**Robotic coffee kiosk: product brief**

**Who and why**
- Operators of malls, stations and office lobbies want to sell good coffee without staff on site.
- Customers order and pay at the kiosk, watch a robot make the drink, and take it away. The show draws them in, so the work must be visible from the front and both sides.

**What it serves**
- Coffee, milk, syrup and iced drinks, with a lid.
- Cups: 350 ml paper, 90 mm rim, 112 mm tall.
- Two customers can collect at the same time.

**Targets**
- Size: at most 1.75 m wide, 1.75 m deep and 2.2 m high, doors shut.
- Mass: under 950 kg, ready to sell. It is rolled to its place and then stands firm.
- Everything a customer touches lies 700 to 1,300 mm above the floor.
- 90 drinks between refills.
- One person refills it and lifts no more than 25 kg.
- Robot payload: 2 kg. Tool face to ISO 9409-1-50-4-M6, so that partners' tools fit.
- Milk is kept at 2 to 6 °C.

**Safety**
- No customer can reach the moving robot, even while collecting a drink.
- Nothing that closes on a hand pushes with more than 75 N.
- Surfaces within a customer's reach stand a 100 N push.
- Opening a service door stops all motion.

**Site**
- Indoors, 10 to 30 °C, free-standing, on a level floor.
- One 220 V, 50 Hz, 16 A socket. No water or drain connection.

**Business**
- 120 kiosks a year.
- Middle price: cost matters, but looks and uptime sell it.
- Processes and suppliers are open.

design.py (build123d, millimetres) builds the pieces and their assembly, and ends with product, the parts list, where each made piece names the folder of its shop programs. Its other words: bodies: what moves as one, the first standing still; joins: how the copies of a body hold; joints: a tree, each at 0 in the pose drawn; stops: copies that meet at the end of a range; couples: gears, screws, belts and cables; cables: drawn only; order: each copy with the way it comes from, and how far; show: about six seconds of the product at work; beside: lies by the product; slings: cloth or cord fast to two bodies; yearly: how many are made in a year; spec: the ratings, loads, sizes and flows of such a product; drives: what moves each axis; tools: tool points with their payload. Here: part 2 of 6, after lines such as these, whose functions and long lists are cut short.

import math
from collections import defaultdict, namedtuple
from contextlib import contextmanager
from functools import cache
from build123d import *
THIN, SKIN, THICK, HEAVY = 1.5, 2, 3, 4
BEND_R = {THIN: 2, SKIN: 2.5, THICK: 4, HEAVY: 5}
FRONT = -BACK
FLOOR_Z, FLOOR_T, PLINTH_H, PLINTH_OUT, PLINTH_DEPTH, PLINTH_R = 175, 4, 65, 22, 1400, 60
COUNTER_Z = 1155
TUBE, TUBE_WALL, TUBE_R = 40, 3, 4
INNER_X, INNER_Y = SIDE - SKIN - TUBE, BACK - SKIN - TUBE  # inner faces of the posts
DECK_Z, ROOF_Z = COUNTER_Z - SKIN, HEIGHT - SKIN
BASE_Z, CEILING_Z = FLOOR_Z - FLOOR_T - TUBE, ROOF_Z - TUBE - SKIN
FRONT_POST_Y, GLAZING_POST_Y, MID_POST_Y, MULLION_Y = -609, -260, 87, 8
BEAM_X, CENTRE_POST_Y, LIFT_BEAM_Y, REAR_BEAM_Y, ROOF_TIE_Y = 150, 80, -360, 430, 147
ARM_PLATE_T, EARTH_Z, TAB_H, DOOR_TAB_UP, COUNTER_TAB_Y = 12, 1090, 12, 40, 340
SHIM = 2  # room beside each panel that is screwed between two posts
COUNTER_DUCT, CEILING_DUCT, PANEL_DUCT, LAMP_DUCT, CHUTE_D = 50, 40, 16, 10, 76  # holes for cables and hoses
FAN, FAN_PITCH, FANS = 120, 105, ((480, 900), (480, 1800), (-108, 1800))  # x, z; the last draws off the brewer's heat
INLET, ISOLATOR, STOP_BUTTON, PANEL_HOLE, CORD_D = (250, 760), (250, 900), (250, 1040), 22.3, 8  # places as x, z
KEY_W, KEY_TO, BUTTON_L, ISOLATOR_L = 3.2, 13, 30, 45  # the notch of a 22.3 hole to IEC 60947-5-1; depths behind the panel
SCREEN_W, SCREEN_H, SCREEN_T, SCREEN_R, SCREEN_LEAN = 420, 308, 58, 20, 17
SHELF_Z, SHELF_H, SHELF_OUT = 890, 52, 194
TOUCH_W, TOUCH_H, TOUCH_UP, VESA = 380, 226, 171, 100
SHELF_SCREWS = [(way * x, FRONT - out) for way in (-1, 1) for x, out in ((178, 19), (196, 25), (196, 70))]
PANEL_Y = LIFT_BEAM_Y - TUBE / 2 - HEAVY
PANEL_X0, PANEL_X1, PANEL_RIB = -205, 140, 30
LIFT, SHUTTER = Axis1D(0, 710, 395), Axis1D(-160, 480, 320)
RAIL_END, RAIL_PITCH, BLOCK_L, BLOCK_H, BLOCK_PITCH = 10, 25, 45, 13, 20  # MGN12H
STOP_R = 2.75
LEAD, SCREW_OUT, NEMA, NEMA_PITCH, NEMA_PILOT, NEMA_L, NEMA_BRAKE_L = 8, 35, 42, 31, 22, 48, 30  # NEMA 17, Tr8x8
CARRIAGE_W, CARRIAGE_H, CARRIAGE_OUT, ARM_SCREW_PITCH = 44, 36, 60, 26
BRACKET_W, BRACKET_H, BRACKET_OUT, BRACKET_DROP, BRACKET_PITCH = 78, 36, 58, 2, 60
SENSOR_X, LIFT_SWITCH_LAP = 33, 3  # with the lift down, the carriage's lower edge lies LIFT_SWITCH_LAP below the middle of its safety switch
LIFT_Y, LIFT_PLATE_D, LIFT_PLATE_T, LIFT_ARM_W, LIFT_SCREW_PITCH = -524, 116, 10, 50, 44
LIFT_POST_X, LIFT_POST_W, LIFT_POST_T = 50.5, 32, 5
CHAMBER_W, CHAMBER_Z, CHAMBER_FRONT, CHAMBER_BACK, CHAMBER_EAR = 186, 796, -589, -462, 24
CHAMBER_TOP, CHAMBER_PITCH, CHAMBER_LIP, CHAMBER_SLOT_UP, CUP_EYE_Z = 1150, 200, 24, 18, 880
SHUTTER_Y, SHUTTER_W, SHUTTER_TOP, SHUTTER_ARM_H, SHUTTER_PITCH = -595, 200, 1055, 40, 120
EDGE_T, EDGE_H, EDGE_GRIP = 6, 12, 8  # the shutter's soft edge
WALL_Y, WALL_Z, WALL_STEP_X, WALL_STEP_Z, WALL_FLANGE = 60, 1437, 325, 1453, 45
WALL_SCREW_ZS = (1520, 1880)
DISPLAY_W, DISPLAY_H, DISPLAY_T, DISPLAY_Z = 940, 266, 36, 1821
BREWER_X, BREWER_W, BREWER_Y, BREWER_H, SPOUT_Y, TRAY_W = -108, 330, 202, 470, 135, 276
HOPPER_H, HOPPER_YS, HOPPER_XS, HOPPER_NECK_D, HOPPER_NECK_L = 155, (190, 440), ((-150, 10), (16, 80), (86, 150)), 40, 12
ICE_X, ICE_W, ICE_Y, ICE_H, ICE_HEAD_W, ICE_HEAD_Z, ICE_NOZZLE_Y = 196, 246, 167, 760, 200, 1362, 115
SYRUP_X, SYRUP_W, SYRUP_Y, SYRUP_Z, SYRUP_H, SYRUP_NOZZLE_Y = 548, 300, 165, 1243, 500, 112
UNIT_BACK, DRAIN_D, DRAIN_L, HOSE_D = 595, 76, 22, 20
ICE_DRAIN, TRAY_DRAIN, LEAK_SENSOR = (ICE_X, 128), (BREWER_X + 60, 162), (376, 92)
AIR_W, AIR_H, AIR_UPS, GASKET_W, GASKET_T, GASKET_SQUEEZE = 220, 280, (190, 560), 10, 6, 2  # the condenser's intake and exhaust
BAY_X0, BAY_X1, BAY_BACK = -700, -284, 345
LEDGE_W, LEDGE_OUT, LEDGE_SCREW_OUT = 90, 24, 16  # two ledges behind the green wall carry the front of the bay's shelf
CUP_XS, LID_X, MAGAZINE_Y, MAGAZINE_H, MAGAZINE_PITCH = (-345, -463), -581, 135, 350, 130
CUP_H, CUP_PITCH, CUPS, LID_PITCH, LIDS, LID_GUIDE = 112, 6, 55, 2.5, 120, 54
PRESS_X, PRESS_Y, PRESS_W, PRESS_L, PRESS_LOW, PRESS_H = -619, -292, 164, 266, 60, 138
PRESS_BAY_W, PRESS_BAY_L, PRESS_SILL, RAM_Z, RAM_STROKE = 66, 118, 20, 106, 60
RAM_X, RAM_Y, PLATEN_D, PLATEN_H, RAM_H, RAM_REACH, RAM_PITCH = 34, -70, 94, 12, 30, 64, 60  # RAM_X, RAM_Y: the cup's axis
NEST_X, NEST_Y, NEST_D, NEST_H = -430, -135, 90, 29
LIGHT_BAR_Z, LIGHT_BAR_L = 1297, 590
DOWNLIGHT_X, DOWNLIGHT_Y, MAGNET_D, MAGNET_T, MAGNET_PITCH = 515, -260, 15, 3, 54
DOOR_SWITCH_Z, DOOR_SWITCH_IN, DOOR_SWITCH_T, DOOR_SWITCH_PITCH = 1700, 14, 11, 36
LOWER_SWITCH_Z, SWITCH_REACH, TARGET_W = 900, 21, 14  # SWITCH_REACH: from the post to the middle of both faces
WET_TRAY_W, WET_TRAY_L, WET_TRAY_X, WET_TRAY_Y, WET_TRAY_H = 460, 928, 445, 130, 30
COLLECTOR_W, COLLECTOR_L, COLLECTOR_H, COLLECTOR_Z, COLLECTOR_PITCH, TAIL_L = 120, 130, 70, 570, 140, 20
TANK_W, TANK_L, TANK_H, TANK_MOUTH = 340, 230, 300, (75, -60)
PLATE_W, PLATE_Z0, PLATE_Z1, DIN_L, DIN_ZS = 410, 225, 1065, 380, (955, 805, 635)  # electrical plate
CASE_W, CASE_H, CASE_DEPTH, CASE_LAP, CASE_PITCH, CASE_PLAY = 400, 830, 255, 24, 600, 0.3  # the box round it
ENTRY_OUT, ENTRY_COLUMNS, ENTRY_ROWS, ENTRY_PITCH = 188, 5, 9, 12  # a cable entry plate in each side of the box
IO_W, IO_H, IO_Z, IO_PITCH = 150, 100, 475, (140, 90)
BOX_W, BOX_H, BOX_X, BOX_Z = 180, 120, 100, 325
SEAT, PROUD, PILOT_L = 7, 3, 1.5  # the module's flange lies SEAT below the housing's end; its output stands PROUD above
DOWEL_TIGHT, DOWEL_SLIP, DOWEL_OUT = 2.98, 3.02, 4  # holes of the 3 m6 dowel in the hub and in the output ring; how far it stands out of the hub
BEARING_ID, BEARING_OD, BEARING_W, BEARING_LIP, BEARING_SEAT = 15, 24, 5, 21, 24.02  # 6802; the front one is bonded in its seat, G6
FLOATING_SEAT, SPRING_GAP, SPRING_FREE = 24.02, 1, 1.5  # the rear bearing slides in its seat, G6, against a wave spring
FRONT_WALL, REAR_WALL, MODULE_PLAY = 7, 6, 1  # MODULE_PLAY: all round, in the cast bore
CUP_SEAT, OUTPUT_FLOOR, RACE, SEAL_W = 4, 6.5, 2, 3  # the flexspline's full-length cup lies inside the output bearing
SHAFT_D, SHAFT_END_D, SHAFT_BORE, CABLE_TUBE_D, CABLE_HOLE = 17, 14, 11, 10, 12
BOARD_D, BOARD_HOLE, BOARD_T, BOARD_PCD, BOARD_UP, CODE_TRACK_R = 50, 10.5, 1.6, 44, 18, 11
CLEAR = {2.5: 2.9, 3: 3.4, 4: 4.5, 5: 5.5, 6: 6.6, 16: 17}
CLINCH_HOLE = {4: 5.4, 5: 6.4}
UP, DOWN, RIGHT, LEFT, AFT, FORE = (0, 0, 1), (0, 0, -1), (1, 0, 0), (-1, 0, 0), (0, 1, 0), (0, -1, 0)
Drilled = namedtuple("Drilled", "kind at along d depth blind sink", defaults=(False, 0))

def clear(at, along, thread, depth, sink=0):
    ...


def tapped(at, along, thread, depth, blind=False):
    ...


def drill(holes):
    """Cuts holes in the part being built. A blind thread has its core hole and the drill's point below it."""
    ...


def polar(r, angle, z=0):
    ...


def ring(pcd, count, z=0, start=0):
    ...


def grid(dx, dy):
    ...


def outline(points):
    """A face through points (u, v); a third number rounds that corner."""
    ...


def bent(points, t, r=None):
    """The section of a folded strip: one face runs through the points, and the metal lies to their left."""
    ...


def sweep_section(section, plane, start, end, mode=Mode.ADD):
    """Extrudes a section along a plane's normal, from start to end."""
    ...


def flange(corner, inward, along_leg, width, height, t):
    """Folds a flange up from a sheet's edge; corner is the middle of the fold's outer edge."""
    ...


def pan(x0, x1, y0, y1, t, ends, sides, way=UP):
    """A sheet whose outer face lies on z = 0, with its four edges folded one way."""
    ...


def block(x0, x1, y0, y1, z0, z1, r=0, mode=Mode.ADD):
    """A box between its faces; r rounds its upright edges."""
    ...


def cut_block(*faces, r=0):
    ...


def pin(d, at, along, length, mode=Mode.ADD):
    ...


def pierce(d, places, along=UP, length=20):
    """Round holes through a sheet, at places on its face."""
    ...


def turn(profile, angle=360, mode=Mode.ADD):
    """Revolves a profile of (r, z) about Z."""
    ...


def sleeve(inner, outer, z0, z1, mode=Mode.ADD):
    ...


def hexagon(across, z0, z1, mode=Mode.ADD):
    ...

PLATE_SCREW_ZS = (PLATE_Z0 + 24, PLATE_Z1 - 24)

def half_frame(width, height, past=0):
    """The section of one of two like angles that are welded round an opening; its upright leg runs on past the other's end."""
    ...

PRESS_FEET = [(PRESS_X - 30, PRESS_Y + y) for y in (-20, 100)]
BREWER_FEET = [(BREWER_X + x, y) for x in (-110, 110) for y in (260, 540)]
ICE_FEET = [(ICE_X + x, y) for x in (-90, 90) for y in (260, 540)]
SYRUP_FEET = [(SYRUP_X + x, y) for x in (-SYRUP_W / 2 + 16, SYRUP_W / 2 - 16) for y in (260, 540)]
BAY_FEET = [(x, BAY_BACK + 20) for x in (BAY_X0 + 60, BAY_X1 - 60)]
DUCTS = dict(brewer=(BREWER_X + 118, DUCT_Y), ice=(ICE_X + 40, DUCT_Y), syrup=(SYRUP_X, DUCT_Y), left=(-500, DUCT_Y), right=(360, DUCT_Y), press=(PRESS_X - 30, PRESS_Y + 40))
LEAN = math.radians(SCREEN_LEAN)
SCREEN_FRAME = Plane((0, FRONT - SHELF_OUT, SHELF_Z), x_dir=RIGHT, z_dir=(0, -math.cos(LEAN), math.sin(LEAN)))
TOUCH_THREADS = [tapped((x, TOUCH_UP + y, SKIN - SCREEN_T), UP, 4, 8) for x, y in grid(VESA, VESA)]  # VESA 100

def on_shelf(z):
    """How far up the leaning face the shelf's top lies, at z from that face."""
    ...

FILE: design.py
def make_screen_back():
    """Closes the hood, and stands on the shelf with its foot."""
    x, top, z = SCREEN_W / 2 - SKIN, SCREEN_H - SKIN, SKIN - SCREEN_T
    toe = SCREEN_FRAME.to_local_coords(Vector(0, FRONT - 12, SHELF_Z + SHELF_H))
    with BuildPart() as back:
        sweep_section(bent([(top, z), (on_shelf(z), z), (toe.Y, toe.Z)], SKIN), Plane.YZ, -x, x)
        sweep_section(outline([(-x, 0), (x, 0), (x, top, SCREEN_R - SKIN), (-x, top, SCREEN_R - SKIN)]), Plane.XY, -SHELF_OUT, 0, Mode.INTERSECT)
        pierce(CLEAR[4], [h.at for h in TOUCH_THREADS])
        pierce(CLEAR[5] + 1, [SCREEN_FRAME.to_local_coords(Vector(x, y, SHELF_Z + SHELF_H)) for x, y in SHELF_SCREWS], (0, math.cos(LEAN), math.sin(LEAN)))
    return back.part


def make_touchscreen():
    with BuildPart() as screen:
        block(-TOUCH_W / 2, TOUCH_W / 2, TOUCH_UP - TOUCH_H / 2, TOUCH_UP + TOUCH_H / 2, -8, 0, 3)
        block(-178, 178, TOUCH_UP - 100, TOUCH_UP + 100, -22, -8, 3)
        block(-110, 110, TOUCH_UP - 60, TOUCH_UP + 70, SKIN - SCREEN_T, -22, 6)
        cut_block(-172, 172, TOUCH_UP - 97, TOUCH_UP + 97, -1, 0)
        drill(TOUCH_THREADS)
    return screen.part


def make_screen_face(width, height):
    """The lit face of a screen."""
    with BuildPart() as face:
        block(-width / 2, width / 2, -height / 2, height / 2, -1, 0)
    return face.part


# ================================================================ lifts and shutters
# An axis is drawn from the foot of its rail on the panel's face; the carriage from the middle of its rail block.
BLOCK_MARGIN = RAIL_END + STOP_R + BLOCK_L / 2


def travel(axis):
    return axis.length - 2 * BLOCK_MARGIN


def carriage_z(axis):
    return axis.z + axis.length - BLOCK_MARGIN


def rail_holes(axis):
    return range(RAIL_END, axis.length, RAIL_PITCH)


def rail_screws(axis):
    """Heights on the rail; the heads of the first and the last stand proud, and stop the block."""
    return rail_holes(axis)[::3]


def sensor_places(axis):
    return [(SENSOR_X, z) for z in (BLOCK_MARGIN, axis.length - BLOCK_MARGIN)]


LIFT_SWITCH = (-SENSOR_X, BLOCK_MARGIN - CARRIAGE_H / 2 + LIFT_SWITCH_LAP)  # proves to the safety relay that the lift's lid is down
COLLECTOR_SCREWS = [(way * COLLECTOR_PITCH / 2, COLLECTOR_Z + COLLECTOR_H / 2) for way in (-1, 1)]
BRACKET_SCREWS = [(x, -BRACKET_DROP - BRACKET_H + 10) for x in (-BRACKET_PITCH / 2, BRACKET_PITCH / 2)]
CHAMBER_SCREWS = [(way * (CHAMBER_W / 2 + CHAMBER_EAR - 10), (CHAMBER_Z + CHAMBER_TOP + up * CHAMBER_PITCH) / 2) for way in (-1, 1) for up in (-1, 1)]
PANEL_HOLES = [*(tapped((axis.x + x, 0, axis.z + z), AFT, 3, HEAVY) for axis in (LIFT, SHUTTER) for x, z in [(0, z) for z in rail_screws(axis)] + sensor_places(axis)),
               *(tapped((axis.x + x, 0, axis.z + z), AFT, 4, HEAVY) for axis in (LIFT, SHUTTER) for x, z in BRACKET_SCREWS),
               tapped((LIFT.x + LIFT_SWITCH[0], 0, LIFT.z + LIFT_SWITCH[1]), AFT, 3, HEAVY),
               *(tapped((x, 0, z), AFT, 4, HEAVY) for x, z in CHAMBER_SCREWS + COLLECTOR_SCREWS)]
DUCT_X, SOCKET_DROP = 70, 47  # from an axis to the holes for its leads; from its rail's foot to the motor's socket


def lead_heights(axis):
    """Of the motor's socket and of the two end sensors."""
    return [axis.z - SOCKET_DROP, *(axis.z + z for _, z in sensor_places(axis))]


PANEL_DUCTS = [(axis.x + DUCT_X, 0, z) for axis in (LIFT, SHUTTER) for z in lead_heights(axis)] + [(LIFT.x - DUCT_X, 0, LIFT.z + LIFT_SWITCH[1])]


def make_delivery_panel():
    with BuildPart() as panel:
        block(PANEL_X0 + 9, PANEL_X1 - 9, 0, HEAVY, FLOOR_Z, DECK_Z - 10)
        rib = DECK_Z - TUBE - 5 - FLOOR_Z
        for x, inward in ((PANEL_X0, RIGHT), (PANEL_X1, LEFT)):
            flange((x, 0, FLOOR_Z + rib / 2), inward, AFT, rib, PANEL_RIB, HEAVY)
        pierce(PANEL_DUCT, PANEL_DUCTS, AFT)
        drill(PANEL_HOLES)
    return panel.part


def make_guide_rail(axis):
    with BuildPart() as rail:
        sweep_section(outline([(-6, 0), (6, 0), (6, -4.5), (5, -5.5), (6, -6.5), (6, -8), (-6, -8), (-6, -6.5), (-5, -5.5), (-6, -4.5)]), Plane.XY, 0, axis.length)
        pierce(3.5, [(0, 0, z) for z in rail_holes(axis)], AFT)
        pierce(6, [(0, -8, z) for z in rail_holes(axis)[1:-1]], AFT, 9)  # the end holes are ordered plain
    return rail.part


BLOCK_THREADS = [tapped((x, -BLOCK_H, z), AFT, 3, 4.5) for x, z in grid(BLOCK_PITCH, BLOCK_PITCH)]


def make_rail_block():
    with BuildPart() as slider:
        block(-13.5, 13.5, -BLOCK_H, -3, -BLOCK_L / 2, BLOCK_L / 2)
        groove = [(6.05, 0), (6.05, -4.55), (5.1, -5.5), (6.05, -6.45), (6.05, -8.05)]
        sweep_section(outline(groove + [(-x, y) for x, y in groove[::-1]]), Plane.XY, -BLOCK_L, BLOCK_L, Mode.SUBTRACT)
        drill(BLOCK_THREADS)
    return slider.part


STEPPER_THREADS = [tapped((x, y, 0), DOWN, 3, 4.5) for x, y in grid(NEMA_PITCH, NEMA_PITCH)]


def make_stepper():
    with BuildPart() as motor:
        block(-NEMA / 2, NEMA / 2, -NEMA / 2, NEMA / 2, -NEMA_L, 0, 4)
        sleeve(0, NEMA - 2, -NEMA_L - NEMA_BRAKE_L, -NEMA_L)  # spring-applied brake
        sleeve(0, NEMA_PILOT, 0, 2)
        block(NEMA / 2, NEMA / 2 + 7, -8, 8, -47, -37)  # keyed socket
        turn([(0, 2), (4.05, 2), (4.05, -8), (11.05, -8), (11.05, -40), (0, -40)], mode=Mode.SUBTRACT)
        drill(STEPPER_THREADS)
    return motor.part


def make_lead_screw(axis):
    """The stepper's rotor and its Tr8x8 screw."""
    with BuildPart() as screw:
        turn([(0, -39.95), (11, -39.95), (11, -8.05), (4, -8.05), (4, axis.length - 1), (3, axis.length), (0, axis.length)])
    return screw.part


NUT_SCREWS = [(0, y - SCREW_OUT, CARRIAGE_H / 2) for y in (-8, 8)]


def make_lead_nut():
    with BuildPart() as nut:
        sleeve(8.1, 22, -3.5, 0)
        sleeve(8.1, 10.2, 0, 11.5)
        pierce(3.5, ring(16, 4), UP, 8)
    return nut.part


CARRIAGE_SEAT = BLOCK_H + 8.5  # from the panel to the floor of the counterbores
CARRIAGE_HOLES = [*(Drilled("flat", (x, -CARRIAGE_OUT, z), AFT, 6.5, CARRIAGE_OUT - CARRIAGE_SEAT) for x, z in grid(BLOCK_PITCH, BLOCK_PITCH)),
                  *(clear((x, -BLOCK_H, z), FORE, 3, CARRIAGE_SEAT - BLOCK_H) for x, z in grid(BLOCK_PITCH, BLOCK_PITCH)),
                  *(tapped((x, -CARRIAGE_OUT, 0), AFT, 4, 9, True) for x in (-ARM_SCREW_PITCH / 2, ARM_SCREW_PITCH / 2)),
                  Drilled("plain", (0, -SCREW_OUT, CARRIAGE_H / 2), DOWN, 10.3, CARRIAGE_H),
                  *(tapped(p, DOWN, 3, 8, True) for p in NUT_SCREWS)]


def make_carriage():
    with BuildPart() as carriage:
        block(-CARRIAGE_W / 2, CARRIAGE_W / 2, -CARRIAGE_OUT, -BLOCK_H, -CARRIAGE_H / 2, CARRIAGE_H / 2)
        drill(CARRIAGE_HOLES)
    return carriage.part


def make_motor_bracket():
    with BuildPart() as bracket:
        sweep_section(bent([(0, -BRACKET_DROP - BRACKET_H), (0, -BRACKET_DROP), (-BRACKET_OUT, -BRACKET_DROP)], THICK), Plane.YZ, -BRACKET_W / 2, BRACKET_W / 2)
        pierce(NEMA_PILOT + 0.3, [(0, -SCREW_OUT, 0)])
        pierce(CLEAR[3], [(x, y - SCREW_OUT, 0) for x, y in grid(NEMA_PITCH, NEMA_PITCH)])
        pierce(CLEAR[4], [(x, 0, z) for x, z in BRACKET_SCREWS], AFT)
    return bracket.part


def make_end_sensor():
    with BuildPart() as sensor:
        block(-9, 9, -26, 0, -9, 9, 1)
        pierce(CLEAR[3], [(0, 0, 0)], AFT, 60)
        pin(6.5, (0, -26, 0), AFT, 19, Mode.SUBTRACT)
    return sensor.part


ARM_SCREWS = [(x, -CARRIAGE_OUT, 0) for x in (-ARM_SCREW_PITCH / 2, ARM_SCREW_PITCH / 2)]
LIFT_ARM_TOP = COUNTER_Z - LIFT_PLATE_T - carriage_z(LIFT)
LIFT_ARM_HOLES = [tapped((0, LIFT_Y - PANEL_Y + y, LIFT_ARM_TOP), DOWN, 4, HEAVY) for y in (-LIFT_SCREW_PITCH / 2, LIFT_SCREW_PITCH / 2)]


def make_lift_arm():
    with BuildPart() as arm:
        sweep_section(bent([(-CARRIAGE_OUT, -12), (-CARRIAGE_OUT, LIFT_ARM_TOP), (LIFT_Y - PANEL_Y - 36, LIFT_ARM_TOP)], HEAVY), Plane.YZ, -LIFT_ARM_W / 2, LIFT_ARM_W / 2)
        pierce(CLEAR[4], ARM_SCREWS, AFT)
        drill(LIFT_ARM_HOLES)
    return arm.part


LIFT_WELL_D, LIFT_WELL = 68, 3
LIFT_PLATE = [(0, 0), (LIFT_PLATE_D / 2 - 0.5, 0), (LIFT_PLATE_D / 2, 0.5), (LIFT_PLATE_D / 2, LIFT_PLATE_T - 1), (LIFT_PLATE_D / 2 - 1, LIFT_PLATE_T),
              (LIFT_WELL_D / 2 + 1, LIFT_PLATE_T), (LIFT_WELL_D / 2, LIFT_PLATE_T - 1), (LIFT_WELL_D / 2, LIFT_PLATE_T - LIFT_WELL), (0, LIFT_PLATE_T - LIFT_WELL)]
LIFT_PLATE_HOLES = [clear((0, y, LIFT_PLATE_T - LIFT_WELL), DOWN, 4, LIFT_PLATE_T - LIFT_WELL, 9) for y in (-LIFT_SCREW_PITCH / 2, LIFT_SCREW_PITCH / 2)]


def make_lift_plate():
    """The cup stands in its well."""
    with BuildPart() as plate:
        turn(LIFT_PLATE)
        drill(LIFT_PLATE_HOLES)
    return plate.part


LIFT_POST_L = travel(LIFT) - THICK


def make_lift_post():
    """Carries the lid one stroke above the plate: the plate shuts the counter's hole when the lift is up, the lid when it is down."""
    with BuildPart() as bar:
        block(LIFT_POST_X, LIFT_POST_X + LIFT_POST_T, -LIFT_POST_W / 2, LIFT_POST_W / 2, 0, LIFT_POST_L)
    return bar.part


SHUTTER_FACE = SHUTTER_Y + THICK - PANEL_Y  # the shutter's back, from the panel
SHUTTER_ARM_HOLES = [tapped((x - SHUTTER.x, SHUTTER_FACE, 0), AFT, 4, HEAVY) for x in (-SHUTTER_PITCH / 2, SHUTTER_PITCH / 2)]


def make_shutter_arm():
    knee, y = 34, -CARRIAGE_OUT - HEAVY
    with BuildPart() as arm:
        sweep_section(bent([(-CARRIAGE_W / 2, y), (knee, y), (knee, SHUTTER_FACE), (SHUTTER_PITCH / 2 + 12 - SHUTTER.x, SHUTTER_FACE)], HEAVY), Plane.XY, -SHUTTER_ARM_H / 2, SHUTTER_ARM_H / 2)
        pierce(CLEAR[4], ARM_SCREWS, AFT)
        drill(SHUTTER_ARM_HOLES)
    return arm.part


def make_shutter():
    with BuildPart() as shutter:
        block(-SHUTTER_W / 2, SHUTTER_W / 2, -SHUTTER_ARM_H / 2, SHUTTER_TOP - carriage_z(SHUTTER), 0, THICK, 5)
        pierce(CLEAR[4], [(-SHUTTER_PITCH / 2, 0), (SHUTTER_PITCH / 2, 0)])
    return shutter.part


def make_shutter_edge():
    """A hollow rubber bulb on the shutter's leading edge; drawn from the middle of that edge."""
    y = EDGE_T / 2
    with BuildPart() as edge:
        sweep_section(outline([(-y, -EDGE_GRIP), (y, -EDGE_GRIP), (y, EDGE_H, 2.9), (-y, EDGE_H, 2.9)]), Plane.YZ, -SHUTTER_W / 2 + 5, SHUTTER_W / 2 - 5)
        sweep_section(outline([(1 - y, 1.5, 1), (y - 1, 1.5, 1), (y - 1, EDGE_H - 1, 1.9), (1 - y, EDGE_H - 1, 1.9)]), Plane.YZ, -SHUTTER_W, SHUTTER_W, Mode.SUBTRACT)
        cut_block(-SHUTTER_W, SHUTTER_W, -THICK / 2, THICK / 2, -EDGE_GRIP, 0)
    return edge.part


def make_chamber_side():
    """Drawn from the middle of its height on the panel; turned over, it serves the other side."""
    x, half = CHAMBER_W / 2 - THIN, (CHAMBER_TOP - CHAMBER_Z) / 2
    with BuildPart() as side:
        block(x, x + THIN, CHAMBER_FRONT - PANEL_Y, -THIN - BEND_R[THIN], -half, half)
        flange((x, 0, 0), FORE, RIGHT, CHAMBER_PITCH + 60, CHAMBER_EAR + THIN, THIN)
        pierce(CLEAR[4] + 1, [(x, 0, z - CHAMBER_Z - half) for x, z in CHAMBER_SCREWS], AFT)
        pierce(8, [(x, LIFT_Y - PANEL_Y, up * (CUP_EYE_Z - CHAMBER_Z - half)) for up in (-1, 1)], RIGHT)
    return side.part


def make_tape_sensor(w, length, h):
    """A small sensor, or its coded target, on its adhesive face."""
    with BuildPart() as sensor:
        block(-w / 2, w / 2, -length / 2, length / 2, 0, h, 2)
    return sensor.part


def make_chamber_back():
    """Lip, floor and back of a pickup chamber, with a slot for the lift's arm. Welded to the sides, they make a drained basin."""
    x, y = CHAMBER_W / 2 - THIN, CHAMBER_BACK + THIN
    with BuildPart() as back:
        sweep_section(bent([(CHAMBER_FRONT, CHAMBER_Z + CHAMBER_LIP), (CHAMBER_FRONT, CHAMBER_Z), (y, CHAMBER_Z), (y, CHAMBER_TOP)], THIN), Plane.YZ, -x, x)
        cut_block(-LIFT_ARM_W / 2 - 3, LIFT_ARM_W / 2 + 3, CHAMBER_BACK, y, CHAMBER_Z + CHAMBER_SLOT_UP, CHAMBER_TOP)
        pierce(DRAIN_D + 0.1, [(0, LIFT_Y, CHAMBER_Z)])
    return back.part


# ================================================================ stations
# Units and their covers are drawn from the middle of their width, on the counter, in the cabinet's y.
DISPLAY_THREADS = [tapped((x, y, 0), UP, 4, 8) for x, y in grid(2 * VESA, VESA)]  # VESA 200 x 100
HEAD_UP = WALL_Z + 3 - COUNTER_Z  # the units' heads begin behind the wall
MAGAZINE_XS = (*CUP_XS, LID_X)
LEDGE_SCREWS = [((a + b) / 2, WALL_Y + LEDGE_SCREW_OUT, HEAD_UP - SKIN) for a, b in zip(MAGAZINE_XS, MAGAZINE_XS[1:])]  # between the dispensers


def make_green_wall():
    top, fold = CEILING_Z - 1, SKIN + BEND_R[SKIN]
    edge = INNER_X - SHIM
    x = edge - fold
    with BuildPart() as wall:
        sweep_section(outline([(-x, WALL_Z), (WALL_STEP_X, WALL_Z), (WALL_STEP_X, WALL_STEP_Z), (x, WALL_STEP_Z), (x, top), (-x, top)]), Plane.XZ, -SKIN, 0)
        for way in (-1, 1):
            flange((way * edge, 0, (WALL_STEP_Z + top) / 2), (-way, 0, 0), AFT, top - WALL_STEP_Z - 2, WALL_FLANGE, SKIN)
            pierce(CLEAR[5] + 1, [(way * edge, MID_POST_Y - WALL_Y, z) for z in WALL_SCREW_ZS], RIGHT, 6)
        pierce(CLEAR[4], [(h.at[0], 0, DISPLAY_Z + h.at[1]) for h in DISPLAY_THREADS], AFT)
        pierce(30, [(0, 0, DISPLAY_Z)], AFT)
        for middle, _, up in LEDGE_SCREWS:  # each ledge is folded back between two reliefs
            z, relief = COUNTER_Z + up, fold + 1
            cut_block(middle - LEDGE_W / 2 - SKIN, middle + LEDGE_W / 2 + SKIN, 0, SKIN, WALL_Z, z + relief)
            pierce(SKIN, [(middle + way * (LEDGE_W + SKIN) / 2, 0, z + relief) for way in (-1, 1)], AFT)
            flange((middle, 0, z), UP, AFT, LEDGE_W, LEDGE_OUT, SKIN)
            pierce(CLEAR[4] + 1, [(middle, LEDGE_SCREW_OUT, z)])
    return wall.part


def make_display():
    with BuildPart() as display:
        block(-DISPLAY_W / 2, DISPLAY_W / 2, -DISPLAY_H / 2, DISPLAY_H / 2, 16, DISPLAY_T, 4)
        block(-300, 300, -100, 100, 0, 16, 10)
        cut_block(12 - DISPLAY_W / 2, DISPLAY_W / 2 - 12, 14 - DISPLAY_H / 2, DISPLAY_H / 2 - 14, DISPLAY_T - 1, DISPLAY_T)
        drill(DISPLAY_THREADS)
    return display.part


def feet(places, x0):
    return [tapped((x - x0, y, 0), UP, 5, 12) for x, y in places]


BREWER_COVER_SCREWS = [(x, BREWER_Y, 83) for x in (-35, 35)]
HOPPER_NECKS = [(sum(xs) / 2, sum(HOPPER_YS) / 2, BREWER_H) for xs in HOPPER_XS]
BREWER_THREADS = feet(BREWER_FEET, BREWER_X) + [tapped(p, AFT, 4, 10) for p in BREWER_COVER_SCREWS]


def make_brewer():
    x = BREWER_W / 2
    with BuildPart() as brewer:
        sweep_section(outline([(BREWER_Y, 0), (UNIT_BACK, 0), (UNIT_BACK, BREWER_H, 12), (100, BREWER_H, 12), (85, HEAD_UP, 8), (BREWER_Y, HEAD_UP)]), Plane.YZ, -x, x)
        for k in range(6):
            cut_block(-110, 110, UNIT_BACK - 3, UNIT_BACK, 300 + 22 * k, 310 + 22 * k)
        pierce(HOPPER_NECK_D + 1, HOPPER_NECKS, UP, 2 * HOPPER_NECK_L + 2)
        drill(BREWER_THREADS)
    return brewer.part


def make_hoppers():
    """Two kilograms of beans, and two powders. They lift off, their necks shut by themselves, and they are filled outside the left upper door.."""
    with BuildPart() as hoppers:
        block(HOPPER_XS[0][0], HOPPER_XS[-1][1], *HOPPER_YS, BREWER_H, BREWER_H + 10, 12)
        for xs, neck in zip(HOPPER_XS, HOPPER_NECKS):
            block(*xs, *HOPPER_YS, BREWER_H + 10, BREWER_H + HOPPER_H, 12)
            pin(HOPPER_NECK_D, neck, DOWN, HOPPER_NECK_L)
        x, y, z = HOPPER_XS[0][0], HOPPER_NECKS[0][1], BREWER_H + HOPPER_H / 2
        block(x - 45, x, y - 10, y + 10, z - 60, z + 60)  # handle
        cut_block(x - 33, x, y - 10, y + 10, z - 48, z + 48)
    return hoppers.part


def make_nozzle(d, height, outlets):
    """Hangs from z = 0, with its outlets inside its skirt; ice falls through the whole skirt."""
    with BuildPart() as nozzle:
        turn([(0, 0), (d / 2, 0), (d / 2, -height, 1.5), (d / 2 - 3, -height), (d / 2 - 3, -8), (0, -8)])
        for p in ring(0.4 * d, outlets, -8):
            pin(8, p, DOWN, height - 6)
            pin(4, p, DOWN, height - 6, Mode.SUBTRACT)
    return nozzle.part


def make_drip_tray():
    x = TRAY_W / 2
    with BuildPart() as tray:
        sweep_section(outline([(-x, 100, 30), (x, 100, 30), (x, BREWER_Y - 3), (-x, BREWER_Y - 3)]), Plane.XY, 18, 62)
        block(15 - x, x - 15, 125, BREWER_Y - 3, 0, 18, 8)
        with BuildSketch(Plane.XY.offset(62)):
            with Locations(*((24 * k, y) for k in range(-5, 6) if abs(k) > 1 for y in (122, 150, 178))):
                SlotOverall(18, 6, rotation=90)
        extrude(amount=-30, mode=Mode.SUBTRACT)
        sweep_section(outline([(3 - x, 103, 27), (x - 3, 103, 27), (x - 3, BREWER_Y - 6), (3 - x, BREWER_Y - 6)]), Plane.XY, 21, 58, Mode.SUBTRACT)
        outlet = (TRAY_DRAIN[0] - BREWER_X, TRAY_DRAIN[1], -3)  # its spigot stands in the counter's drain
        pin(30, outlet, UP, 3)
        pin(24, outlet, UP, 25, Mode.SUBTRACT)
        block(-28, 28, SPOUT_Y - 28, SPOUT_Y + 28, 62, 76, 4)
        pin(48, (0, SPOUT_Y, 76), UP, 20)
        pin(66, (0, SPOUT_Y, 96), UP, 12)
    return tray.part


def make_brewer_cover():
    x, y = BREWER_W / 2 + 6, BREWER_Y
    with BuildPart() as cover:
        sweep_section(bent([(x, y - 50), (x, y), (-x, y), (-x, y - 50)], THIN), Plane.XY, 0, HEAD_UP - 2)
        pierce(CLEAR[4], BREWER_COVER_SCREWS, AFT)
    return cover.part


ICE_HEAD_UP = ICE_HEAD_Z - COUNTER_Z
ICE_COVER_SCREWS = [(way * ICE_W / 2, ICE_Y + 80, z) for way in (-1, 1) for z in (60, 240)]
ICE_HEAD_SCREWS = [(x, ICE_NOZZLE_Y, ICE_HEAD_UP + THIN) for x in (-75, 75)]
ICE_THREADS = feet(ICE_FEET, ICE_X) + [tapped(p, (-math.copysign(1, p[0]), 0, 0), 4, 10) for p in ICE_COVER_SCREWS] + [tapped(p, UP, 4, 10) for p in ICE_HEAD_SCREWS]


def make_ice_maker():
    with BuildPart() as maker:
        block(-ICE_W / 2, ICE_W / 2, ICE_Y, UNIT_BACK, 0, ICE_H, 6)
        block(4 - ICE_HEAD_W / 2, ICE_HEAD_W / 2 - 4, WALL_Y + 6, ICE_Y + 10, ICE_HEAD_UP + THIN, ICE_H - 200, 4)
        with BuildSketch(Plane.XZ.offset(-UNIT_BACK)), Locations(*((0, up) for up in AIR_UPS)), GridLocations(1, 22, 1, 12):
            Rectangle(AIR_W - 20, 16)
        extrude(amount=3, mode=Mode.SUBTRACT)
        drill(ICE_THREADS)
    return maker.part


def make_ice_cover():
    x, y = ICE_W / 2 + THIN, ICE_Y - THIN
    with BuildPart() as cover:
        sweep_section(bent([(-x, y + 105), (-x, y), (x, y), (x, y + 105)], THIN), Plane.XY, 0, HEAD_UP + 15)
        cut_block(2 - ICE_HEAD_W / 2, ICE_HEAD_W / 2 - 2, y - 1, y + 5, ICE_HEAD_UP, HEAD_UP + 16)
        pierce(CLEAR[4], ICE_COVER_SCREWS, RIGHT)
    return cover.part


def make_ice_head_cover():
    x, fold, height, back = ICE_HEAD_W / 2, THIN + BEND_R[THIN], WALL_Z - ICE_HEAD_Z - 1, ICE_Y - THIN - 0.5
    with BuildPart() as cover:
        block(fold - x, x - fold, WALL_Y + fold, back, 0, THIN)
        flange((0, WALL_Y, 0), AFT, UP, 2 * (x - fold) - 1, height, THIN)
        for way in (-1, 1):
            flange((way * x, (WALL_Y + fold + 0.5 + back) / 2, 0), (-way, 0, 0), UP, back - WALL_Y - fold - 0.5, height, THIN)
        pierce(82, [(0, ICE_NOZZLE_Y)])
        pierce(CLEAR[4], [p[:2] for p in ICE_HEAD_SCREWS])
    return cover.part


def make_drain():
    """Welded flush into its sheet, and dished toward the mouth."""
    r, tail = DRAIN_D / 2, HOSE_D / 2
    with BuildPart() as drain:
        turn([(tail - 2, -DRAIN_L), (tail, -DRAIN_L), (tail, -12), (24.8, -6), (24.8, -SKIN), (r, -SKIN), (r, 0), (r - 3, 0), (21, -1), (21, -4), (tail - 2, -10)])
    return drain.part


SYRUP_UP = SYRUP_Z - COUNTER_Z
SYRUP_THREADS = feet(SYRUP_FEET, SYRUP_X)


def make_syrup_unit():
    x, head = SYRUP_W / 2, WALL_STEP_Z - COUNTER_Z - 2
    with BuildPart() as unit:
        block(-x, x, SYRUP_Y, UNIT_BACK, SYRUP_UP, SYRUP_UP + SYRUP_H, 5)
        block(-x, x, WALL_Y + 8, SYRUP_Y + 20, head, SYRUP_UP + SYRUP_H, 5)
        cut_block(-x, x, SYRUP_Y, SYRUP_Y + 2, head - 42, head - 39)
        for way in (-1, 1):  # water outlets
            pin(14, (way * 58, SYRUP_NOZZLE_Y, head), DOWN, 16)
            pin(8, (way * 58, SYRUP_NOZZLE_Y, head), DOWN, 16, Mode.SUBTRACT)
        block(8 - x, x - 8, WALL_Y, SYRUP_Y, SYRUP_UP, SYRUP_UP + 36)  # drip tray
        cut_block(11 - x, x - 11, WALL_Y + 3, SYRUP_Y, SYRUP_UP + 10, SYRUP_UP + 36)
    return unit.part


def make_syrup_base():
    x = SYRUP_W / 2
    with BuildPart() as base:
        block(-x, x, SYRUP_Y + 10, UNIT_BACK, 0, SYRUP_UP, 5)
        drill(SYRUP_THREADS)
    return base.part


MAGAZINE_SCREWS = ring(MAGAZINE_PITCH, 2, start=90)


def make_cup_bay():
    """Shelf and back of the bay in which the arm takes cups and lids. The shelf's front edge is screwed to the green wall's ledges."""
    shelf = HEAD_UP
    with BuildPart() as bay:
        sweep_section(bent([(WALL_Y + SKIN + BEND_R[SKIN], shelf), (BAY_BACK, shelf), (BAY_BACK, 0), (BAY_BACK + 35, 0)], SKIN), Plane.YZ, BAY_X0, BAY_X1)
        pierce(96, [(x, MAGAZINE_Y, shelf) for x in MAGAZINE_XS])
        pierce(CLEAR[4], [(x + p[0], MAGAZINE_Y + p[1], shelf) for x in MAGAZINE_XS for p in MAGAZINE_SCREWS])
        pierce(CLINCH_HOLE[5], BAY_FEET)
        pierce(CLINCH_HOLE[4], LEDGE_SCREWS)
    return bay.part


MAGAZINE_THREADS = [tapped(p, UP, 4, 10) for p in MAGAZINE_SCREWS]


def make_dispenser(lids):
    """Its cam ring lets one cup or lid go at a time."""
    with BuildPart() as head:
        block(-56, 56, -71, 71, 0, 60, 25)
        block(-30, 30, 71, 120, 0, 60, 5)
        turn([(0, 0), (47, 0), (47, 20), (41, 20), (41, 24), (47, 24), (47, 45), (52, 45), (52, 48), (50, 48), (50, 60), (0, 60)], mode=Mode.SUBTRACT)
        if lids:
            sleeve(93, 95, -LID_GUIDE, 1)
        drill(MAGAZINE_THREADS)
    return head.part


def make_magazine():
    """Fixed in its dispenser. It ends 164 mm under the ceiling, and is filled from above, eight cups at a time.."""
    with BuildPart() as tube:
        turn([(48, 45), (52, 45), (52, 48), (50, 48), (50, MAGAZINE_H), (48, MAGAZINE_H)])
    return tube.part


def make_cup_stack():
    """Fifty-five nested cups of 350 ml, hanging by the lowest rim.."""
    top = 24 + (CUPS - 1) * CUP_PITCH
    with BuildPart() as cups:
        turn([(0, 24 - CUP_H), (29, 24 - CUP_H), (40.9, 20), (40.9, 24), (45, 24), (45, top), (42, top), (30, top + 2 - CUP_H), (0, top + 2 - CUP_H)])
    return cups.part


def make_lid_stack():
    """A lid for every cup.."""
    top = 24 + LIDS * LID_PITCH
    with BuildPart() as lids:
        turn([(0, 24), (46, 24), (46, top), (38, top), (36, top + 8), (0, top + 8)])
    return lids.part


PRESS_SIDE_SCREWS = [*(((x, -PRESS_L / 2, 11), AFT) for x in (-45, 45)), *(((PRESS_W / 2, y, 11), LEFT) for y in (-120, -5, 110))]
PRESS_TOP_SCREWS = [(-30, y, PRESS_H) for y in (10, 100)]
PRESS_THREADS = [*(tapped((x - PRESS_X, y - PRESS_Y, THIN), UP, 5, 12) for x, y in PRESS_FEET), *(tapped(tuple(Vector(p) + Vector(way) * THIN), way, 3, 8) for p, way in PRESS_SIDE_SCREWS),
                 *(tapped((x, y, z - THIN), DOWN, 3, 8) for x, y, z in PRESS_TOP_SCREWS)]


RAM_RODS = [(RAM_X - RAM_REACH, RAM_Y + way * RAM_PITCH / 2) for way in (-1, 1)]
RAM_BACK, RAM_SIDE = RAM_X - RAM_REACH - 8, RAM_PITCH / 2 + 8  # of the crosshead


def make_lid_press():
    x, y, top = PRESS_W / 2 - THIN, PRESS_L / 2 - THIN, PRESS_H - THIN
    with BuildPart() as press:
        sweep_section(outline([(-x, THIN, 3), (x, THIN, 3), (x, PRESS_SILL), (-x, PRESS_SILL)]), Plane.XZ, -y + 3, y - 3)
        block(4 - x, x - 4, -y, y, 5, PRESS_SILL)
        block(4 - x, x - 4, PRESS_BAY_L - y, y - 4, PRESS_SILL, top, 3)
        block(4 - x, RAM_X - PLATEN_D / 2 - 6, 4 - y, 0, PRESS_SILL, top, 3)
        cut_block(RAM_BACK - 3, x, -y, PRESS_BAY_L - y, RAM_Z + PLATEN_H, top)
        for p in RAM_RODS:
            pin(8.1, (*p, PRESS_SILL), UP, RAM_Z, Mode.SUBTRACT)
            pin(10.1, (*p, 5), UP, RAM_STROKE + 4, Mode.SUBTRACT)
        drill(PRESS_THREADS)
    return press.part


def make_press_ram():
    """Rises out of the open corner. Its round platen bears on the lid's whole rim, while the cup stands on the sill and the fingers are open."""
    with BuildPart() as ram:
        pin(PLATEN_D, (RAM_X, RAM_Y, RAM_Z), UP, RAM_H)
        pin(PLATEN_D - 14, (RAM_X, RAM_Y, RAM_Z), UP, 9, Mode.SUBTRACT)  # clears the lid's dome
        block(RAM_BACK, RAM_X, RAM_Y - RAM_SIDE, RAM_Y + RAM_SIDE, RAM_Z + PLATEN_H, RAM_Z + RAM_H, 5)
        for p in RAM_RODS:
            pin(8, (*p, 5), UP, RAM_Z + PLATEN_H - 5)
            pin(10, (*p, 5), UP, 4)
    return ram.part

def make_press_cover(top):
    """The lower and the upper half of the lid press's cover, each open at the front corner."""
    x, y = PRESS_W / 2, PRESS_L / 2
    with BuildPart() as cover:
        if top:
            pan(-x, x, -y, y, THIN, PRESS_H - PRESS_LOW - 1, PRESS_H - PRESS_LOW - 1, DOWN)
            cut_block(x - PRESS_BAY_W, x + 1, -y - 1, PRESS_BAY_L - y, -PRESS_H, 0)
            cut_block(RAM_BACK - 3, x, RAM_Y - PLATEN_D / 2 - 4, PRESS_BAY_L - y, -THIN, 0)
            pierce(CLEAR[3], [p[:2] for p in PRESS_TOP_SCREWS])
        else:
            pan(-x, x, -y, y, THIN, PRESS_LOW, PRESS_LOW)
            cut_block(x - PRESS_BAY_W, x + 1, -y - 1, PRESS_BAY_L - y, PRESS_SILL, PRESS_H)
            pierce(CLEAR[5], [(px - PRESS_X, py - PRESS_Y) for px, py in PRESS_FEET])
            pierce(24, [(DUCTS["press"][0] - PRESS_X, DUCTS["press"][1] - PRESS_Y)])
            for p, way in PRESS_SIDE_SCREWS:
                pierce(CLEAR[3], [p], way)
    return cover.part


NEST = [(0, 0), (NEST_D / 2 - 0.5, 0), (NEST_D / 2, 0.5), (NEST_D / 2, 20), (NEST_D / 2 - 1, 21), (39, 21), (39, NEST_H - 1), (38, NEST_H), (35, NEST_H), (34, NEST_H - 1), (34, 16), (0, 16)]
NEST_HOLES = [tapped((0, 0, 0), UP, 5, 9, True)]
CUP_SENSOR_THREADS = [tapped((0, 0, 0), UP, 5, 10)]


def make_cup_nest():
    """A drink waits here while both hatches are taken."""
    with BuildPart() as nest:
        turn(NEST)
        drill(NEST_HOLES)
    return nest.part


def make_cup_sensor():
    with BuildPart() as sensor:
        block(-18, 18, -18, 18, 0, 40, 2)
        block(-20, 20, -20, 20, 40, 44, 2)
        pin(6, (-12, -12, NEST_H + 7), (-1, -1, 0), 14)  # looks over the nest's rim
        drill(CUP_SENSOR_THREADS)
    return sensor.part


def make_light_bar():
    with BuildPart() as bar:
        block(-11, 11, -THICK, 0, 0, LIGHT_BAR_L)
        sweep_section(outline([(-11, -THICK), (11, -THICK), (11, -22, 10), (-11, -22, 10)]), Plane.XY, 20, LIGHT_BAR_L - 20)
        pierce(CLEAR[4], [(0, 0, 10), (0, 0, LIGHT_BAR_L - 10)], AFT)
    return bar.part


def make_downlight():
    with BuildPart() as lamp:
        turn([(0, 0), (42, 0), (42, -30, 4), (36, -30), (34, -27), (0, -27)])
        pierce(MAGNET_D + 0.1, ring(MAGNET_PITCH, 2), UP, 2 * MAGNET_T)
    return lamp.part


# ================================================================ supplies under the counter
def make_wet_tray():
    """The corners are welded shut after folding; they are drawn open."""
    with BuildPart() as tray:
        pan(-WET_TRAY_W / 2, WET_TRAY_W / 2, -WET_TRAY_L / 2, WET_TRAY_L / 2, THIN, WET_TRAY_H, WET_TRAY_H)
    return tray.part


def make_fridge():
    with BuildPart() as fridge:
        block(-150, 150, -210, 170, 0, 520, 8)
        block(-146, 146, 170, 174, 49, 516)
        block(-150, 150, 174, 210, 45, 520, 8)  # the door swings over the tray's rim
        cut_block(110, 135, 195, 210, 250, 400)
    return fridge.part


def make_water_bottle():
    with BuildPart() as bottle:
        waist = [(135, 120), (128, 130), (135, 140), (135, 260), (128, 270), (135, 280)]
        turn([(0, 0), (135, 0, 20), *waist, (135, 380, 40), (28, 430, 10), (28, 490), (0, 490)])
    return bottle.part


def make_bottle_pump():
    with BuildPart() as pump:
        turn([(28, -30), (38, -30), (38, 80, 8), (0, 80), (0, 0), (28, 0)])
        pin(10, (0, 0, 80), UP, 14)
    return pump.part


def make_bin(w, length, h):
    with BuildPart() as tub:
        block(-w / 2, w / 2, -length / 2, length / 2, 0, h, 25)
        cut_block(4 - w / 2, w / 2 - 4, 4 - length / 2, length / 2 - 4, 4, h, r=21)
        with BuildSketch(Plane.YZ), Locations((0, h - 35)):  # hand holes
            SlotOverall(90, 28)
        extrude(amount=w, both=True, mode=Mode.SUBTRACT)
    return tub.part


def make_waste_tank():
    """A canister of 21 kg when full. It stands free under the collector, which stops the sales at 16 l."""
    x, y = TANK_W / 2, TANK_L / 2
    with BuildPart() as tank:
        block(-x, x, -y, y, 0, TANK_H, 25)
        pin(96, (*TANK_MOUTH, TANK_H), UP, 25)
        block(-75, 75, 5, 30, TANK_H, TANK_H + 48, 8)  # handle
        cut_block(-55, 55, 5, 30, TANK_H, TANK_H + 32)
        cut_block(3 - x, x - 3, 3 - y, y - 3, 3, TANK_H - 3, r=22)
        pin(90, (*TANK_MOUTH, TANK_H - 3), UP, 28, Mode.SUBTRACT)
    return tank.part


# The collector is drawn from the back of the left delivery panel, at its height.
COLLECTOR_ROWS = (65, 110)
COLLECTOR_TAILS = [*(((x, y, COLLECTOR_Z + COLLECTOR_H), UP) for x, y in zip((-45, -15, 15, 45), 2 * COLLECTOR_ROWS)), *(((COLLECTOR_W / 2, y, COLLECTOR_Z + 45), RIGHT) for y in COLLECTOR_ROWS)]
COLLECTOR_OUTLET = (0, COLLECTOR_ROWS[1], COLLECTOR_Z)


def make_collector():
    """Gathers all drains over the mouth of the waste tank."""
    x = COLLECTOR_W / 2
    with BuildPart() as box:
        block(-x, x, 0, COLLECTOR_L, COLLECTOR_Z, COLLECTOR_Z + COLLECTOR_H)
        block(-COLLECTOR_PITCH / 2 - 9, COLLECTOR_PITCH / 2 + 9, 0, HEAVY, COLLECTOR_Z + 10, COLLECTOR_Z + COLLECTOR_H - 10)
        cut_block(2 - x, x - 2, HEAVY, COLLECTOR_L - 2, COLLECTOR_Z + 2, COLLECTOR_Z + COLLECTOR_H - 2)
        for d, p, way in [*((HOSE_D, *tail) for tail in COLLECTOR_TAILS), (32, COLLECTOR_OUTLET, DOWN)]:
            pin(d, p, way, TAIL_L)
            pin(d - 4, Vector(p) - Vector(way) * 2, way, TAIL_L + 2, Mode.SUBTRACT)
        pierce(CLEAR[4], [(x, 0, z) for x, z in COLLECTOR_SCREWS], AFT)
    return box.part


# ================================================================ electrics
# The electrical plate and what it carries are drawn in the cabinet's x and z, with their own z out of the plate.
DIN_SCREW_XS = (-DIN_L / 2 + 10, 0, DIN_L / 2 - 10)
DIN_SCREWS = [(x, z) for z in DIN_ZS for x in DIN_SCREW_XS]
BOX_SCREWS = [(0, -72), (0, 72)]
IO_SCREWS = [(x, IO_Z + y) for x, y in grid(*IO_PITCH)]
PLATE_NUTS = DIN_SCREWS + [(x, BOX_Z + y) for x in (-BOX_X, BOX_X) for _, y in BOX_SCREWS]
PLATE_HOLES = [tapped((x, z, THICK), DOWN, 3, THICK) for x, z in IO_SCREWS]
# name: width, height, depth, grams, what is bought
DIN_GEAR = {
    "End clamp": (9.5, 45, 35, 15, "screw-on end clamp for 35 mm rail"),
    "Earth terminals": (42, 60, 48, 120, "terminal blocks L, N, PE 4 mm2 for 35 mm rail"),
    "Residual-current breaker": (36, 85, 70, 220, "RCBO 230 V 16 A 30 mA for 35 mm rail"),
    "Branch breakers": (72, 85, 70, 440, "four circuit breakers 230 V C10, C6, C6, C4 for 35 mm rail"),
    "Contactor": (45, 78, 86, 350, "safety contactor, 24 V coil, 4 poles 25 A, with mirror contact, for 35 mm rail"),
    "Safety relay": (90, 100, 114, 420, "configurable safety relay 24 V, PL e, ten two-channel inputs, four safe outputs, monitored reset and feedback, for 35 mm rail"),
    "Hatch relay": (22.5, 100, 114, 190, "safety output module 24 V, two force-guided relays in series, 6 A, with feedback contact, for 35 mm rail"),
    "Logic controller": (75, 90, 62, 300, "PLC 24 V, 16 in, 12 out in two separately fed groups, three RS-232, Ethernet, for 35 mm rail"),
    "Supply 48 V": (110, 125, 150, 2470, "power supply 230 V to 48 V 20 A 960 W, 26 A for 3 s, for 35 mm rail"),
    "Supply 24 V": (63, 125, 114, 1000, "power supply 230 V to 24 V 10 A 240 W for 35 mm rail"),
    "Supply 12 V": (90, 130, 125, 1500, "power supply 230 V to 12 V 20 A 240 W for 35 mm rail"),
    "Fuse terminals": (80, 72, 56, 220, "ten fuse terminals 5 x 20, 1 to 6.3 A, with returns, for 35 mm rail"),
}
DIN_ROWS = (("End clamp", "Earth terminals", "Residual-current breaker", "Branch breakers", "Fuse terminals", "Logic controller", "End clamp"),
            ("End clamp", "Contactor", "Contactor", "Hatch relay", "Safety relay", "End clamp"),
            ("End clamp", "Supply 48 V", "End clamp", "Supply 24 V", "End clamp", "Supply 12 V", "End clamp"))


def rail_places(row):
    """Each unit and its x, side by side about the rail's middle."""
    widths = [DIN_GEAR[name][0] for name in row]
    return [(name, sum(widths[:k]) + widths[k] / 2 - sum(widths) / 2) for k, name in enumerate(row)]


def make_electrical_plate():
    with BuildPart() as plate:
        block(-PLATE_W / 2, PLATE_W / 2, PLATE_Z0, PLATE_Z1, 0, THICK, 5)
        pierce(CLEAR[5] + 1, [(x, z) for x in (-BEAM_X, BEAM_X) for z in PLATE_SCREW_ZS])
        pierce(CLINCH_HOLE[4], PLATE_NUTS)
        drill(PLATE_HOLES)
    return plate.part


# The box is drawn from the middle of the plate's back.
ENTRY_W, ENTRY_H = (ENTRY_COLUMNS + 1) * ENTRY_PITCH, (ENTRY_ROWS + 1) * ENTRY_PITCH
CASE_SCREWS = [(CASE_W / 2, up * CASE_PITCH / 2, CASE_DEPTH - 13) for up in (-1, 1)]
ENTRY_AT = Plane((CASE_W / 2, 0, ENTRY_OUT), x_dir=DOWN, z_dir=RIGHT)


def make_case_wall():
    """Two of these, welded on the plate, keep hands, splashes and steam from the mains gear."""
    with BuildPart() as wall:
        sweep_section(half_frame(CASE_W - 2 * THIN, CASE_H - 2 * THIN), Plane.XY, THICK, CASE_DEPTH - BEND_R[THIN])
        with BuildSketch(ENTRY_AT):
            RectangleRounded(ENTRY_W, ENTRY_H, 5)
        extrude(amount=-THIN, mode=Mode.SUBTRACT)
        pierce(CLINCH_HOLE[4], CASE_SCREWS, RIGHT)
    return wall.part


def make_case_lid():
    """Comes off only with a key. Its vents, 190 cm2 for some 90 W of losses, face the dry bay behind the fascia."""
    x, y = (size / 2 + CASE_PLAY + THIN for size in (CASE_W, CASE_H))
    with BuildPart() as lid:
        pan(-x, x, -y, y, THIN, CASE_LAP, CASE_LAP, DOWN)
        with BuildSketch(), GridLocations(170, 640, 2, 2), GridLocations(1, 9, 1, 8):
            SlotOverall(150, 4)
        extrude(amount=-THIN, mode=Mode.SUBTRACT)
        pierce(CLEAR[4] + 1, [(way * x, up, z - CASE_DEPTH - THIN) for way in (-1, 1) for _, up, z in CASE_SCREWS], RIGHT)
    return lid.part


def make_entry_plate():
    """A membrane grips each cable; all are drawn pierced."""
    with BuildPart() as plate:
        with BuildSketch():
            RectangleRounded(ENTRY_W + 10, ENTRY_H + 10, 8)
        extrude(amount=3)
        with BuildSketch():
            RectangleRounded(ENTRY_W + 0.3, ENTRY_H + 0.3, 5.15)
        extrude(amount=-THIN)
        with BuildSketch(), GridLocations(ENTRY_PITCH, ENTRY_PITCH, ENTRY_COLUMNS, ENTRY_ROWS):
            Circle(4.5)
        extrude(amount=5, both=True, mode=Mode.SUBTRACT)
    return plate.part


def make_din_rail():
    """EN 60715 TH 35-7.5."""
    half = [(13.5, 0), (13.5, 6.5), (17.5, 6.5), (17.5, 7.5), (12.5, 7.5), (12.5, 1)]
    with BuildPart() as rail:
        sweep_section(outline(half + [(-y, z) for y, z in half[::-1]]), Plane.YZ, -DIN_L / 2, DIN_L / 2)
        pierce(CLEAR[4], [(x, 0) for x in DIN_SCREW_XS])
    return rail.part


def make_din_gear(name):
    w, h, depth = DIN_GEAR[name][:3]
    half = [(17.5, 7.5), (17.5, 6.5), (16.8, 6.5), (17.5, 4), (h / 2, 4), (h / 2, depth - 16), (h / 2 - 14, depth - 16), (h / 2 - 14, depth)]
    with BuildPart() as gear:
        sweep_section(outline(half + [(-y, z) for y, z in half[::-1]]), Plane.YZ, -w / 2, w / 2)
        with BuildSketch(Plane.XY.offset(depth - 16)), GridLocations(10, h - 14, max(1, int(w // 11)), 2):
            Circle(3)
        extrude(amount=-5, mode=Mode.SUBTRACT)
    return gear.part


def make_control_box(depth):
    with BuildPart() as box:
        block(-BOX_W / 2, BOX_W / 2, -BOX_H / 2, BOX_H / 2, 0, depth, 4)
        block(-30, 30, -80, 80, 0, 2, 4)
        for k in range(-7, 8):
            cut_block(11 * k - 3, 11 * k + 3, -BOX_H / 2, BOX_H / 2, depth - 6, depth)
        pierce(CLEAR[4], BOX_SCREWS)
    return box.part


def make_io_board():
    with BuildPart() as board:
        block(-IO_W / 2, IO_W / 2, -IO_H / 2, IO_H / 2, 0, BOARD_T)
        pierce(3.2, grid(*IO_PITCH))
    return board.part


FAN_THREADS = [tapped((x, y, 0), UP, 4, 10) for x, y in grid(FAN_PITCH, FAN_PITCH)]


def make_fan():
    """Frame and impeller are drawn as one."""
    with BuildPart() as fan:
        block(-FAN / 2, FAN / 2, -FAN / 2, FAN / 2, 0, 25, 6)
        sleeve(44, 116, 0, 25, Mode.SUBTRACT)
        with BuildSketch(), PolarLocations(40, 4):
            Rectangle(40, 5)
        extrude(amount=3)
        with BuildSketch(Plane.XY.offset(8)), PolarLocations(37, 7):
            Rectangle(36, 16)
        extrude(amount=12)
        drill(FAN_THREADS)
    return fan.part


def make_panel_device(kind):
    """For a 22 mm hole: the head stands out along -z."""
    with BuildPart() as device:
        sleeve(0, 22, 0, dict(gland=12, socket=ARM_PLATE_T + 7, isolator=ISOLATOR_L).get(kind, BUTTON_L))
        if kind in ("isolator", "stop", "reset"):
            block(0.1 - KEY_W / 2, KEY_W / 2 - 0.1, 10, KEY_TO - 0.2, 0, SKIN - 0.2)
        if kind == "socket":
            hexagon(27, -5, 0)
            turn([(0, -5), (13, -5), (13, -30), (8, -45), (0, -45)])
            sleeve(0, 18, ARM_PLATE_T + 7, ARM_PLATE_T + 22)  # the plug on the arm's own lead
        elif kind == "gland":
            hexagon(27, -6, 0)
            turn([(0, -6), (12, -6), (12, -26, 6), (0, -26)])
            pierce(CORD_D, [(0, 0)], UP, 60)  # drawn tight on the cord
        elif kind == "isolator":
            block(-24, 24, -24, 24, -10, 0, 4)
            block(-5, 5, -20, 20, -28, -10, 3)
        elif kind == "reset":
            turn([(0, 0), (15, 0), (15, -12, 2), (0, -12)])
            cut_block(-1, 1, -4, 4, -12, -5)
        else:
            turn([(0, 0), (15, 0), (15, -16), (20, -16), (20, -28, 6), (0, -28)])
    return device.part


def make_earth_lug():
    with BuildPart() as lug:
        sleeve(5.3, 10, 0, 1)
        block(-3, 3, -18, -4, 0, 1)
        block(-3, 3, -18, -9, 1, 5.5)
    return lug.part


def make_mains_plug():
    with BuildPart() as plug:
        sweep_section(outline([(-12, 0), (12, 0), (24, 40, 8), (24, 55), (-24, 55), (-24, 40, 8)]), Plane.XY, 0, 36)
        for x, z in ((-8, 12), (8, 12), (0, 26)):
            block(x - 1, x + 1, 55, 73, z - 4, z + 4)
    return plug.part


SWITCH_SCREWS = [(0, -DOOR_SWITCH_T, up * DOOR_SWITCH_PITCH / 2) for up in (-1, 1)]


def make_door_switch():
    """Stands out from its post, so that its sensing face lies opposite the target on the door."""
    with BuildPart() as switch:
        block(-7, 7, -SWITCH_REACH - TARGET_W / 2, 0, -25, 25, 2)
        pierce(CLEAR[4], SWITCH_SCREWS, AFT, 30)
        for p in SWITCH_SCREWS:
            pin(9, p, FORE, SWITCH_REACH, Mode.SUBTRACT)
    return switch.part


# ================================================================ joint modules
# A module's z points out of its housing, from the housing's end face.
def levels(size):
    """Heights of the motor housing's two ends and of the back of the rear cover."""
    rear = -size.spline - FRONT_WALL - size.stack - 1 - PILOT_L
    return -size.spline, rear, rear - REAR_WALL


def cast_bore(size):
    return size.body - 1


def module_r(size):
    """Behind its pilot."""
    return cast_bore(size) / 2 - MODULE_PLAY


def raceway(size, play=0):
    """The V of the crossed roller bearing, from below."""
    r, z = size.teeth / 2 + 3.4 + play, -(size.bearing + OUTPUT_FLOOR - 1) / 2
    return [(r, z - RACE), (r + RACE, z), (r, z + RACE)]


def output_screws(size, z):
    return ring(size.out_pcd, 6, z)


def output_dowel(size, z):
    return polar(size.out_pcd / 2, 30, z)


def tie_screws(size, z):
    return ring(size.tie_pcd, 3, z, 60)


def output_threads(size):
    return [tapped(p, DOWN, size.out_screw, 9) for p in output_screws(size, PROUD)]


def spline_threads(size):
    return [tapped(p, UP, size.screw, 10) for p in tie_screws(size, -size.spline)]


def make_output_ring(size):
    """Inner ring of the crossed roller bearing, which is the reducer's output. The cable tube stops on a shoulder in it."""
    r, low, race, hollow, tube = size.out_d / 2, 1 - size.bearing, raceway(size), size.teeth / 2 + 1, CABLE_TUBE_D / 2
    with BuildPart() as inner:
        turn([(tube - 1, PROUD), (tube - 1, PROUD - 1), (tube + 0.02, PROUD - 1), (tube + 0.02, -CUP_SEAT), (9.5, -CUP_SEAT), (9.5, -OUTPUT_FLOOR), (hollow, -OUTPUT_FLOOR), (hollow, low),
              (race[0][0], low), *race, (race[0][0], -CUP_SEAT), (r, -CUP_SEAT), (r, PROUD - 0.5), (r - 0.5, PROUD)])
        drill([*output_threads(size), Drilled("plain", output_dowel(size, PROUD), DOWN, DOWEL_SLIP, DOWEL_OUT + 0.5)])
    return inner.part


def make_bearing_ring(size):
    """Outer ring of the crossed roller bearing, with the flange that holds the module in its housing."""
    r, body, race = size.out_d / 2 + 0.05, size.body / 2 - 0.02, raceway(size, 0.05)
    with BuildPart() as outer:
        turn([(race[0][0], -size.bearing), (body - 0.5, -size.bearing), (body, 0.5 - size.bearing), (body, -SEAT), (size.flange / 2, -SEAT), (size.flange / 2, 3 - SEAT), (body, 3 - SEAT), (body, -0.5),
              (r + 3, -0.5), (r + 3, -3.5), (race[0][0], -3.5), *race[::-1]])
        pierce(CLEAR[size.screw], ring(size.pcd, size.bolts, -SEAT, 30))
    return outer.part


def make_lip_seal(size):
    r = size.out_d / 2
    with BuildPart() as seal:
        turn([(r + 3.05, -0.5), (r + 3.05, -3.5), (r + 2, -3.5), (r + 2, -1.5), (r, -3), (r, -2), (r + 1.5, -0.5)])
    return seal.part


def make_shaft_seal(shaft, bore):
    """Radial seal, drawn free; its lip points along +z, toward the grease."""
    r, outer = shaft / 2 - 0.1, bore / 2 + 0.05
    with BuildPart() as seal:
        turn([(r + 0.6, 0), (outer, 0), (outer, SEAL_W), (outer - 0.7, SEAL_W), (outer - 0.7, 1), (r + 1, 1), (r + 0.6, SEAL_W - 0.3), (r, SEAL_W - 0.5), (r, SEAL_W - 1)])
    return seal.part


def make_wave_spring():
    """Three waves, drawn at their free height; fitted, they press the outer ring with 22 N."""
    t = 0.3
    rise = lambda angle: (SPRING_GAP - t + (SPRING_FREE - t) * math.cos(math.radians(3 * angle))) / 2
    rims = [Edge.make_spline([polar(r, angle, rise(angle)) for angle in range(0, 360, 15)], periodic=True) for r in (9.8, BEARING_OD / 2 - 0.2)]
    with BuildPart() as spring:
        add(Solid.extrude(Face.make_surface_from_curves(*rims), (0, 0, t)))
    return spring.part


def make_circular_spline(size):
    r, low = size.teeth / 2, -size.spline
    with BuildPart() as spline:
        turn([(r + 2, low), (module_r(size) - 0.5, low), (module_r(size), low + 0.5), (module_r(size), -size.bearing), (r + 1.5, -size.bearing), (r + 1.5, low + 9), (r + 0.05, low + 9), (r + 0.05, low + 2), (r + 2, low + 2)])
        drill(spline_threads(size))
    return spline.part
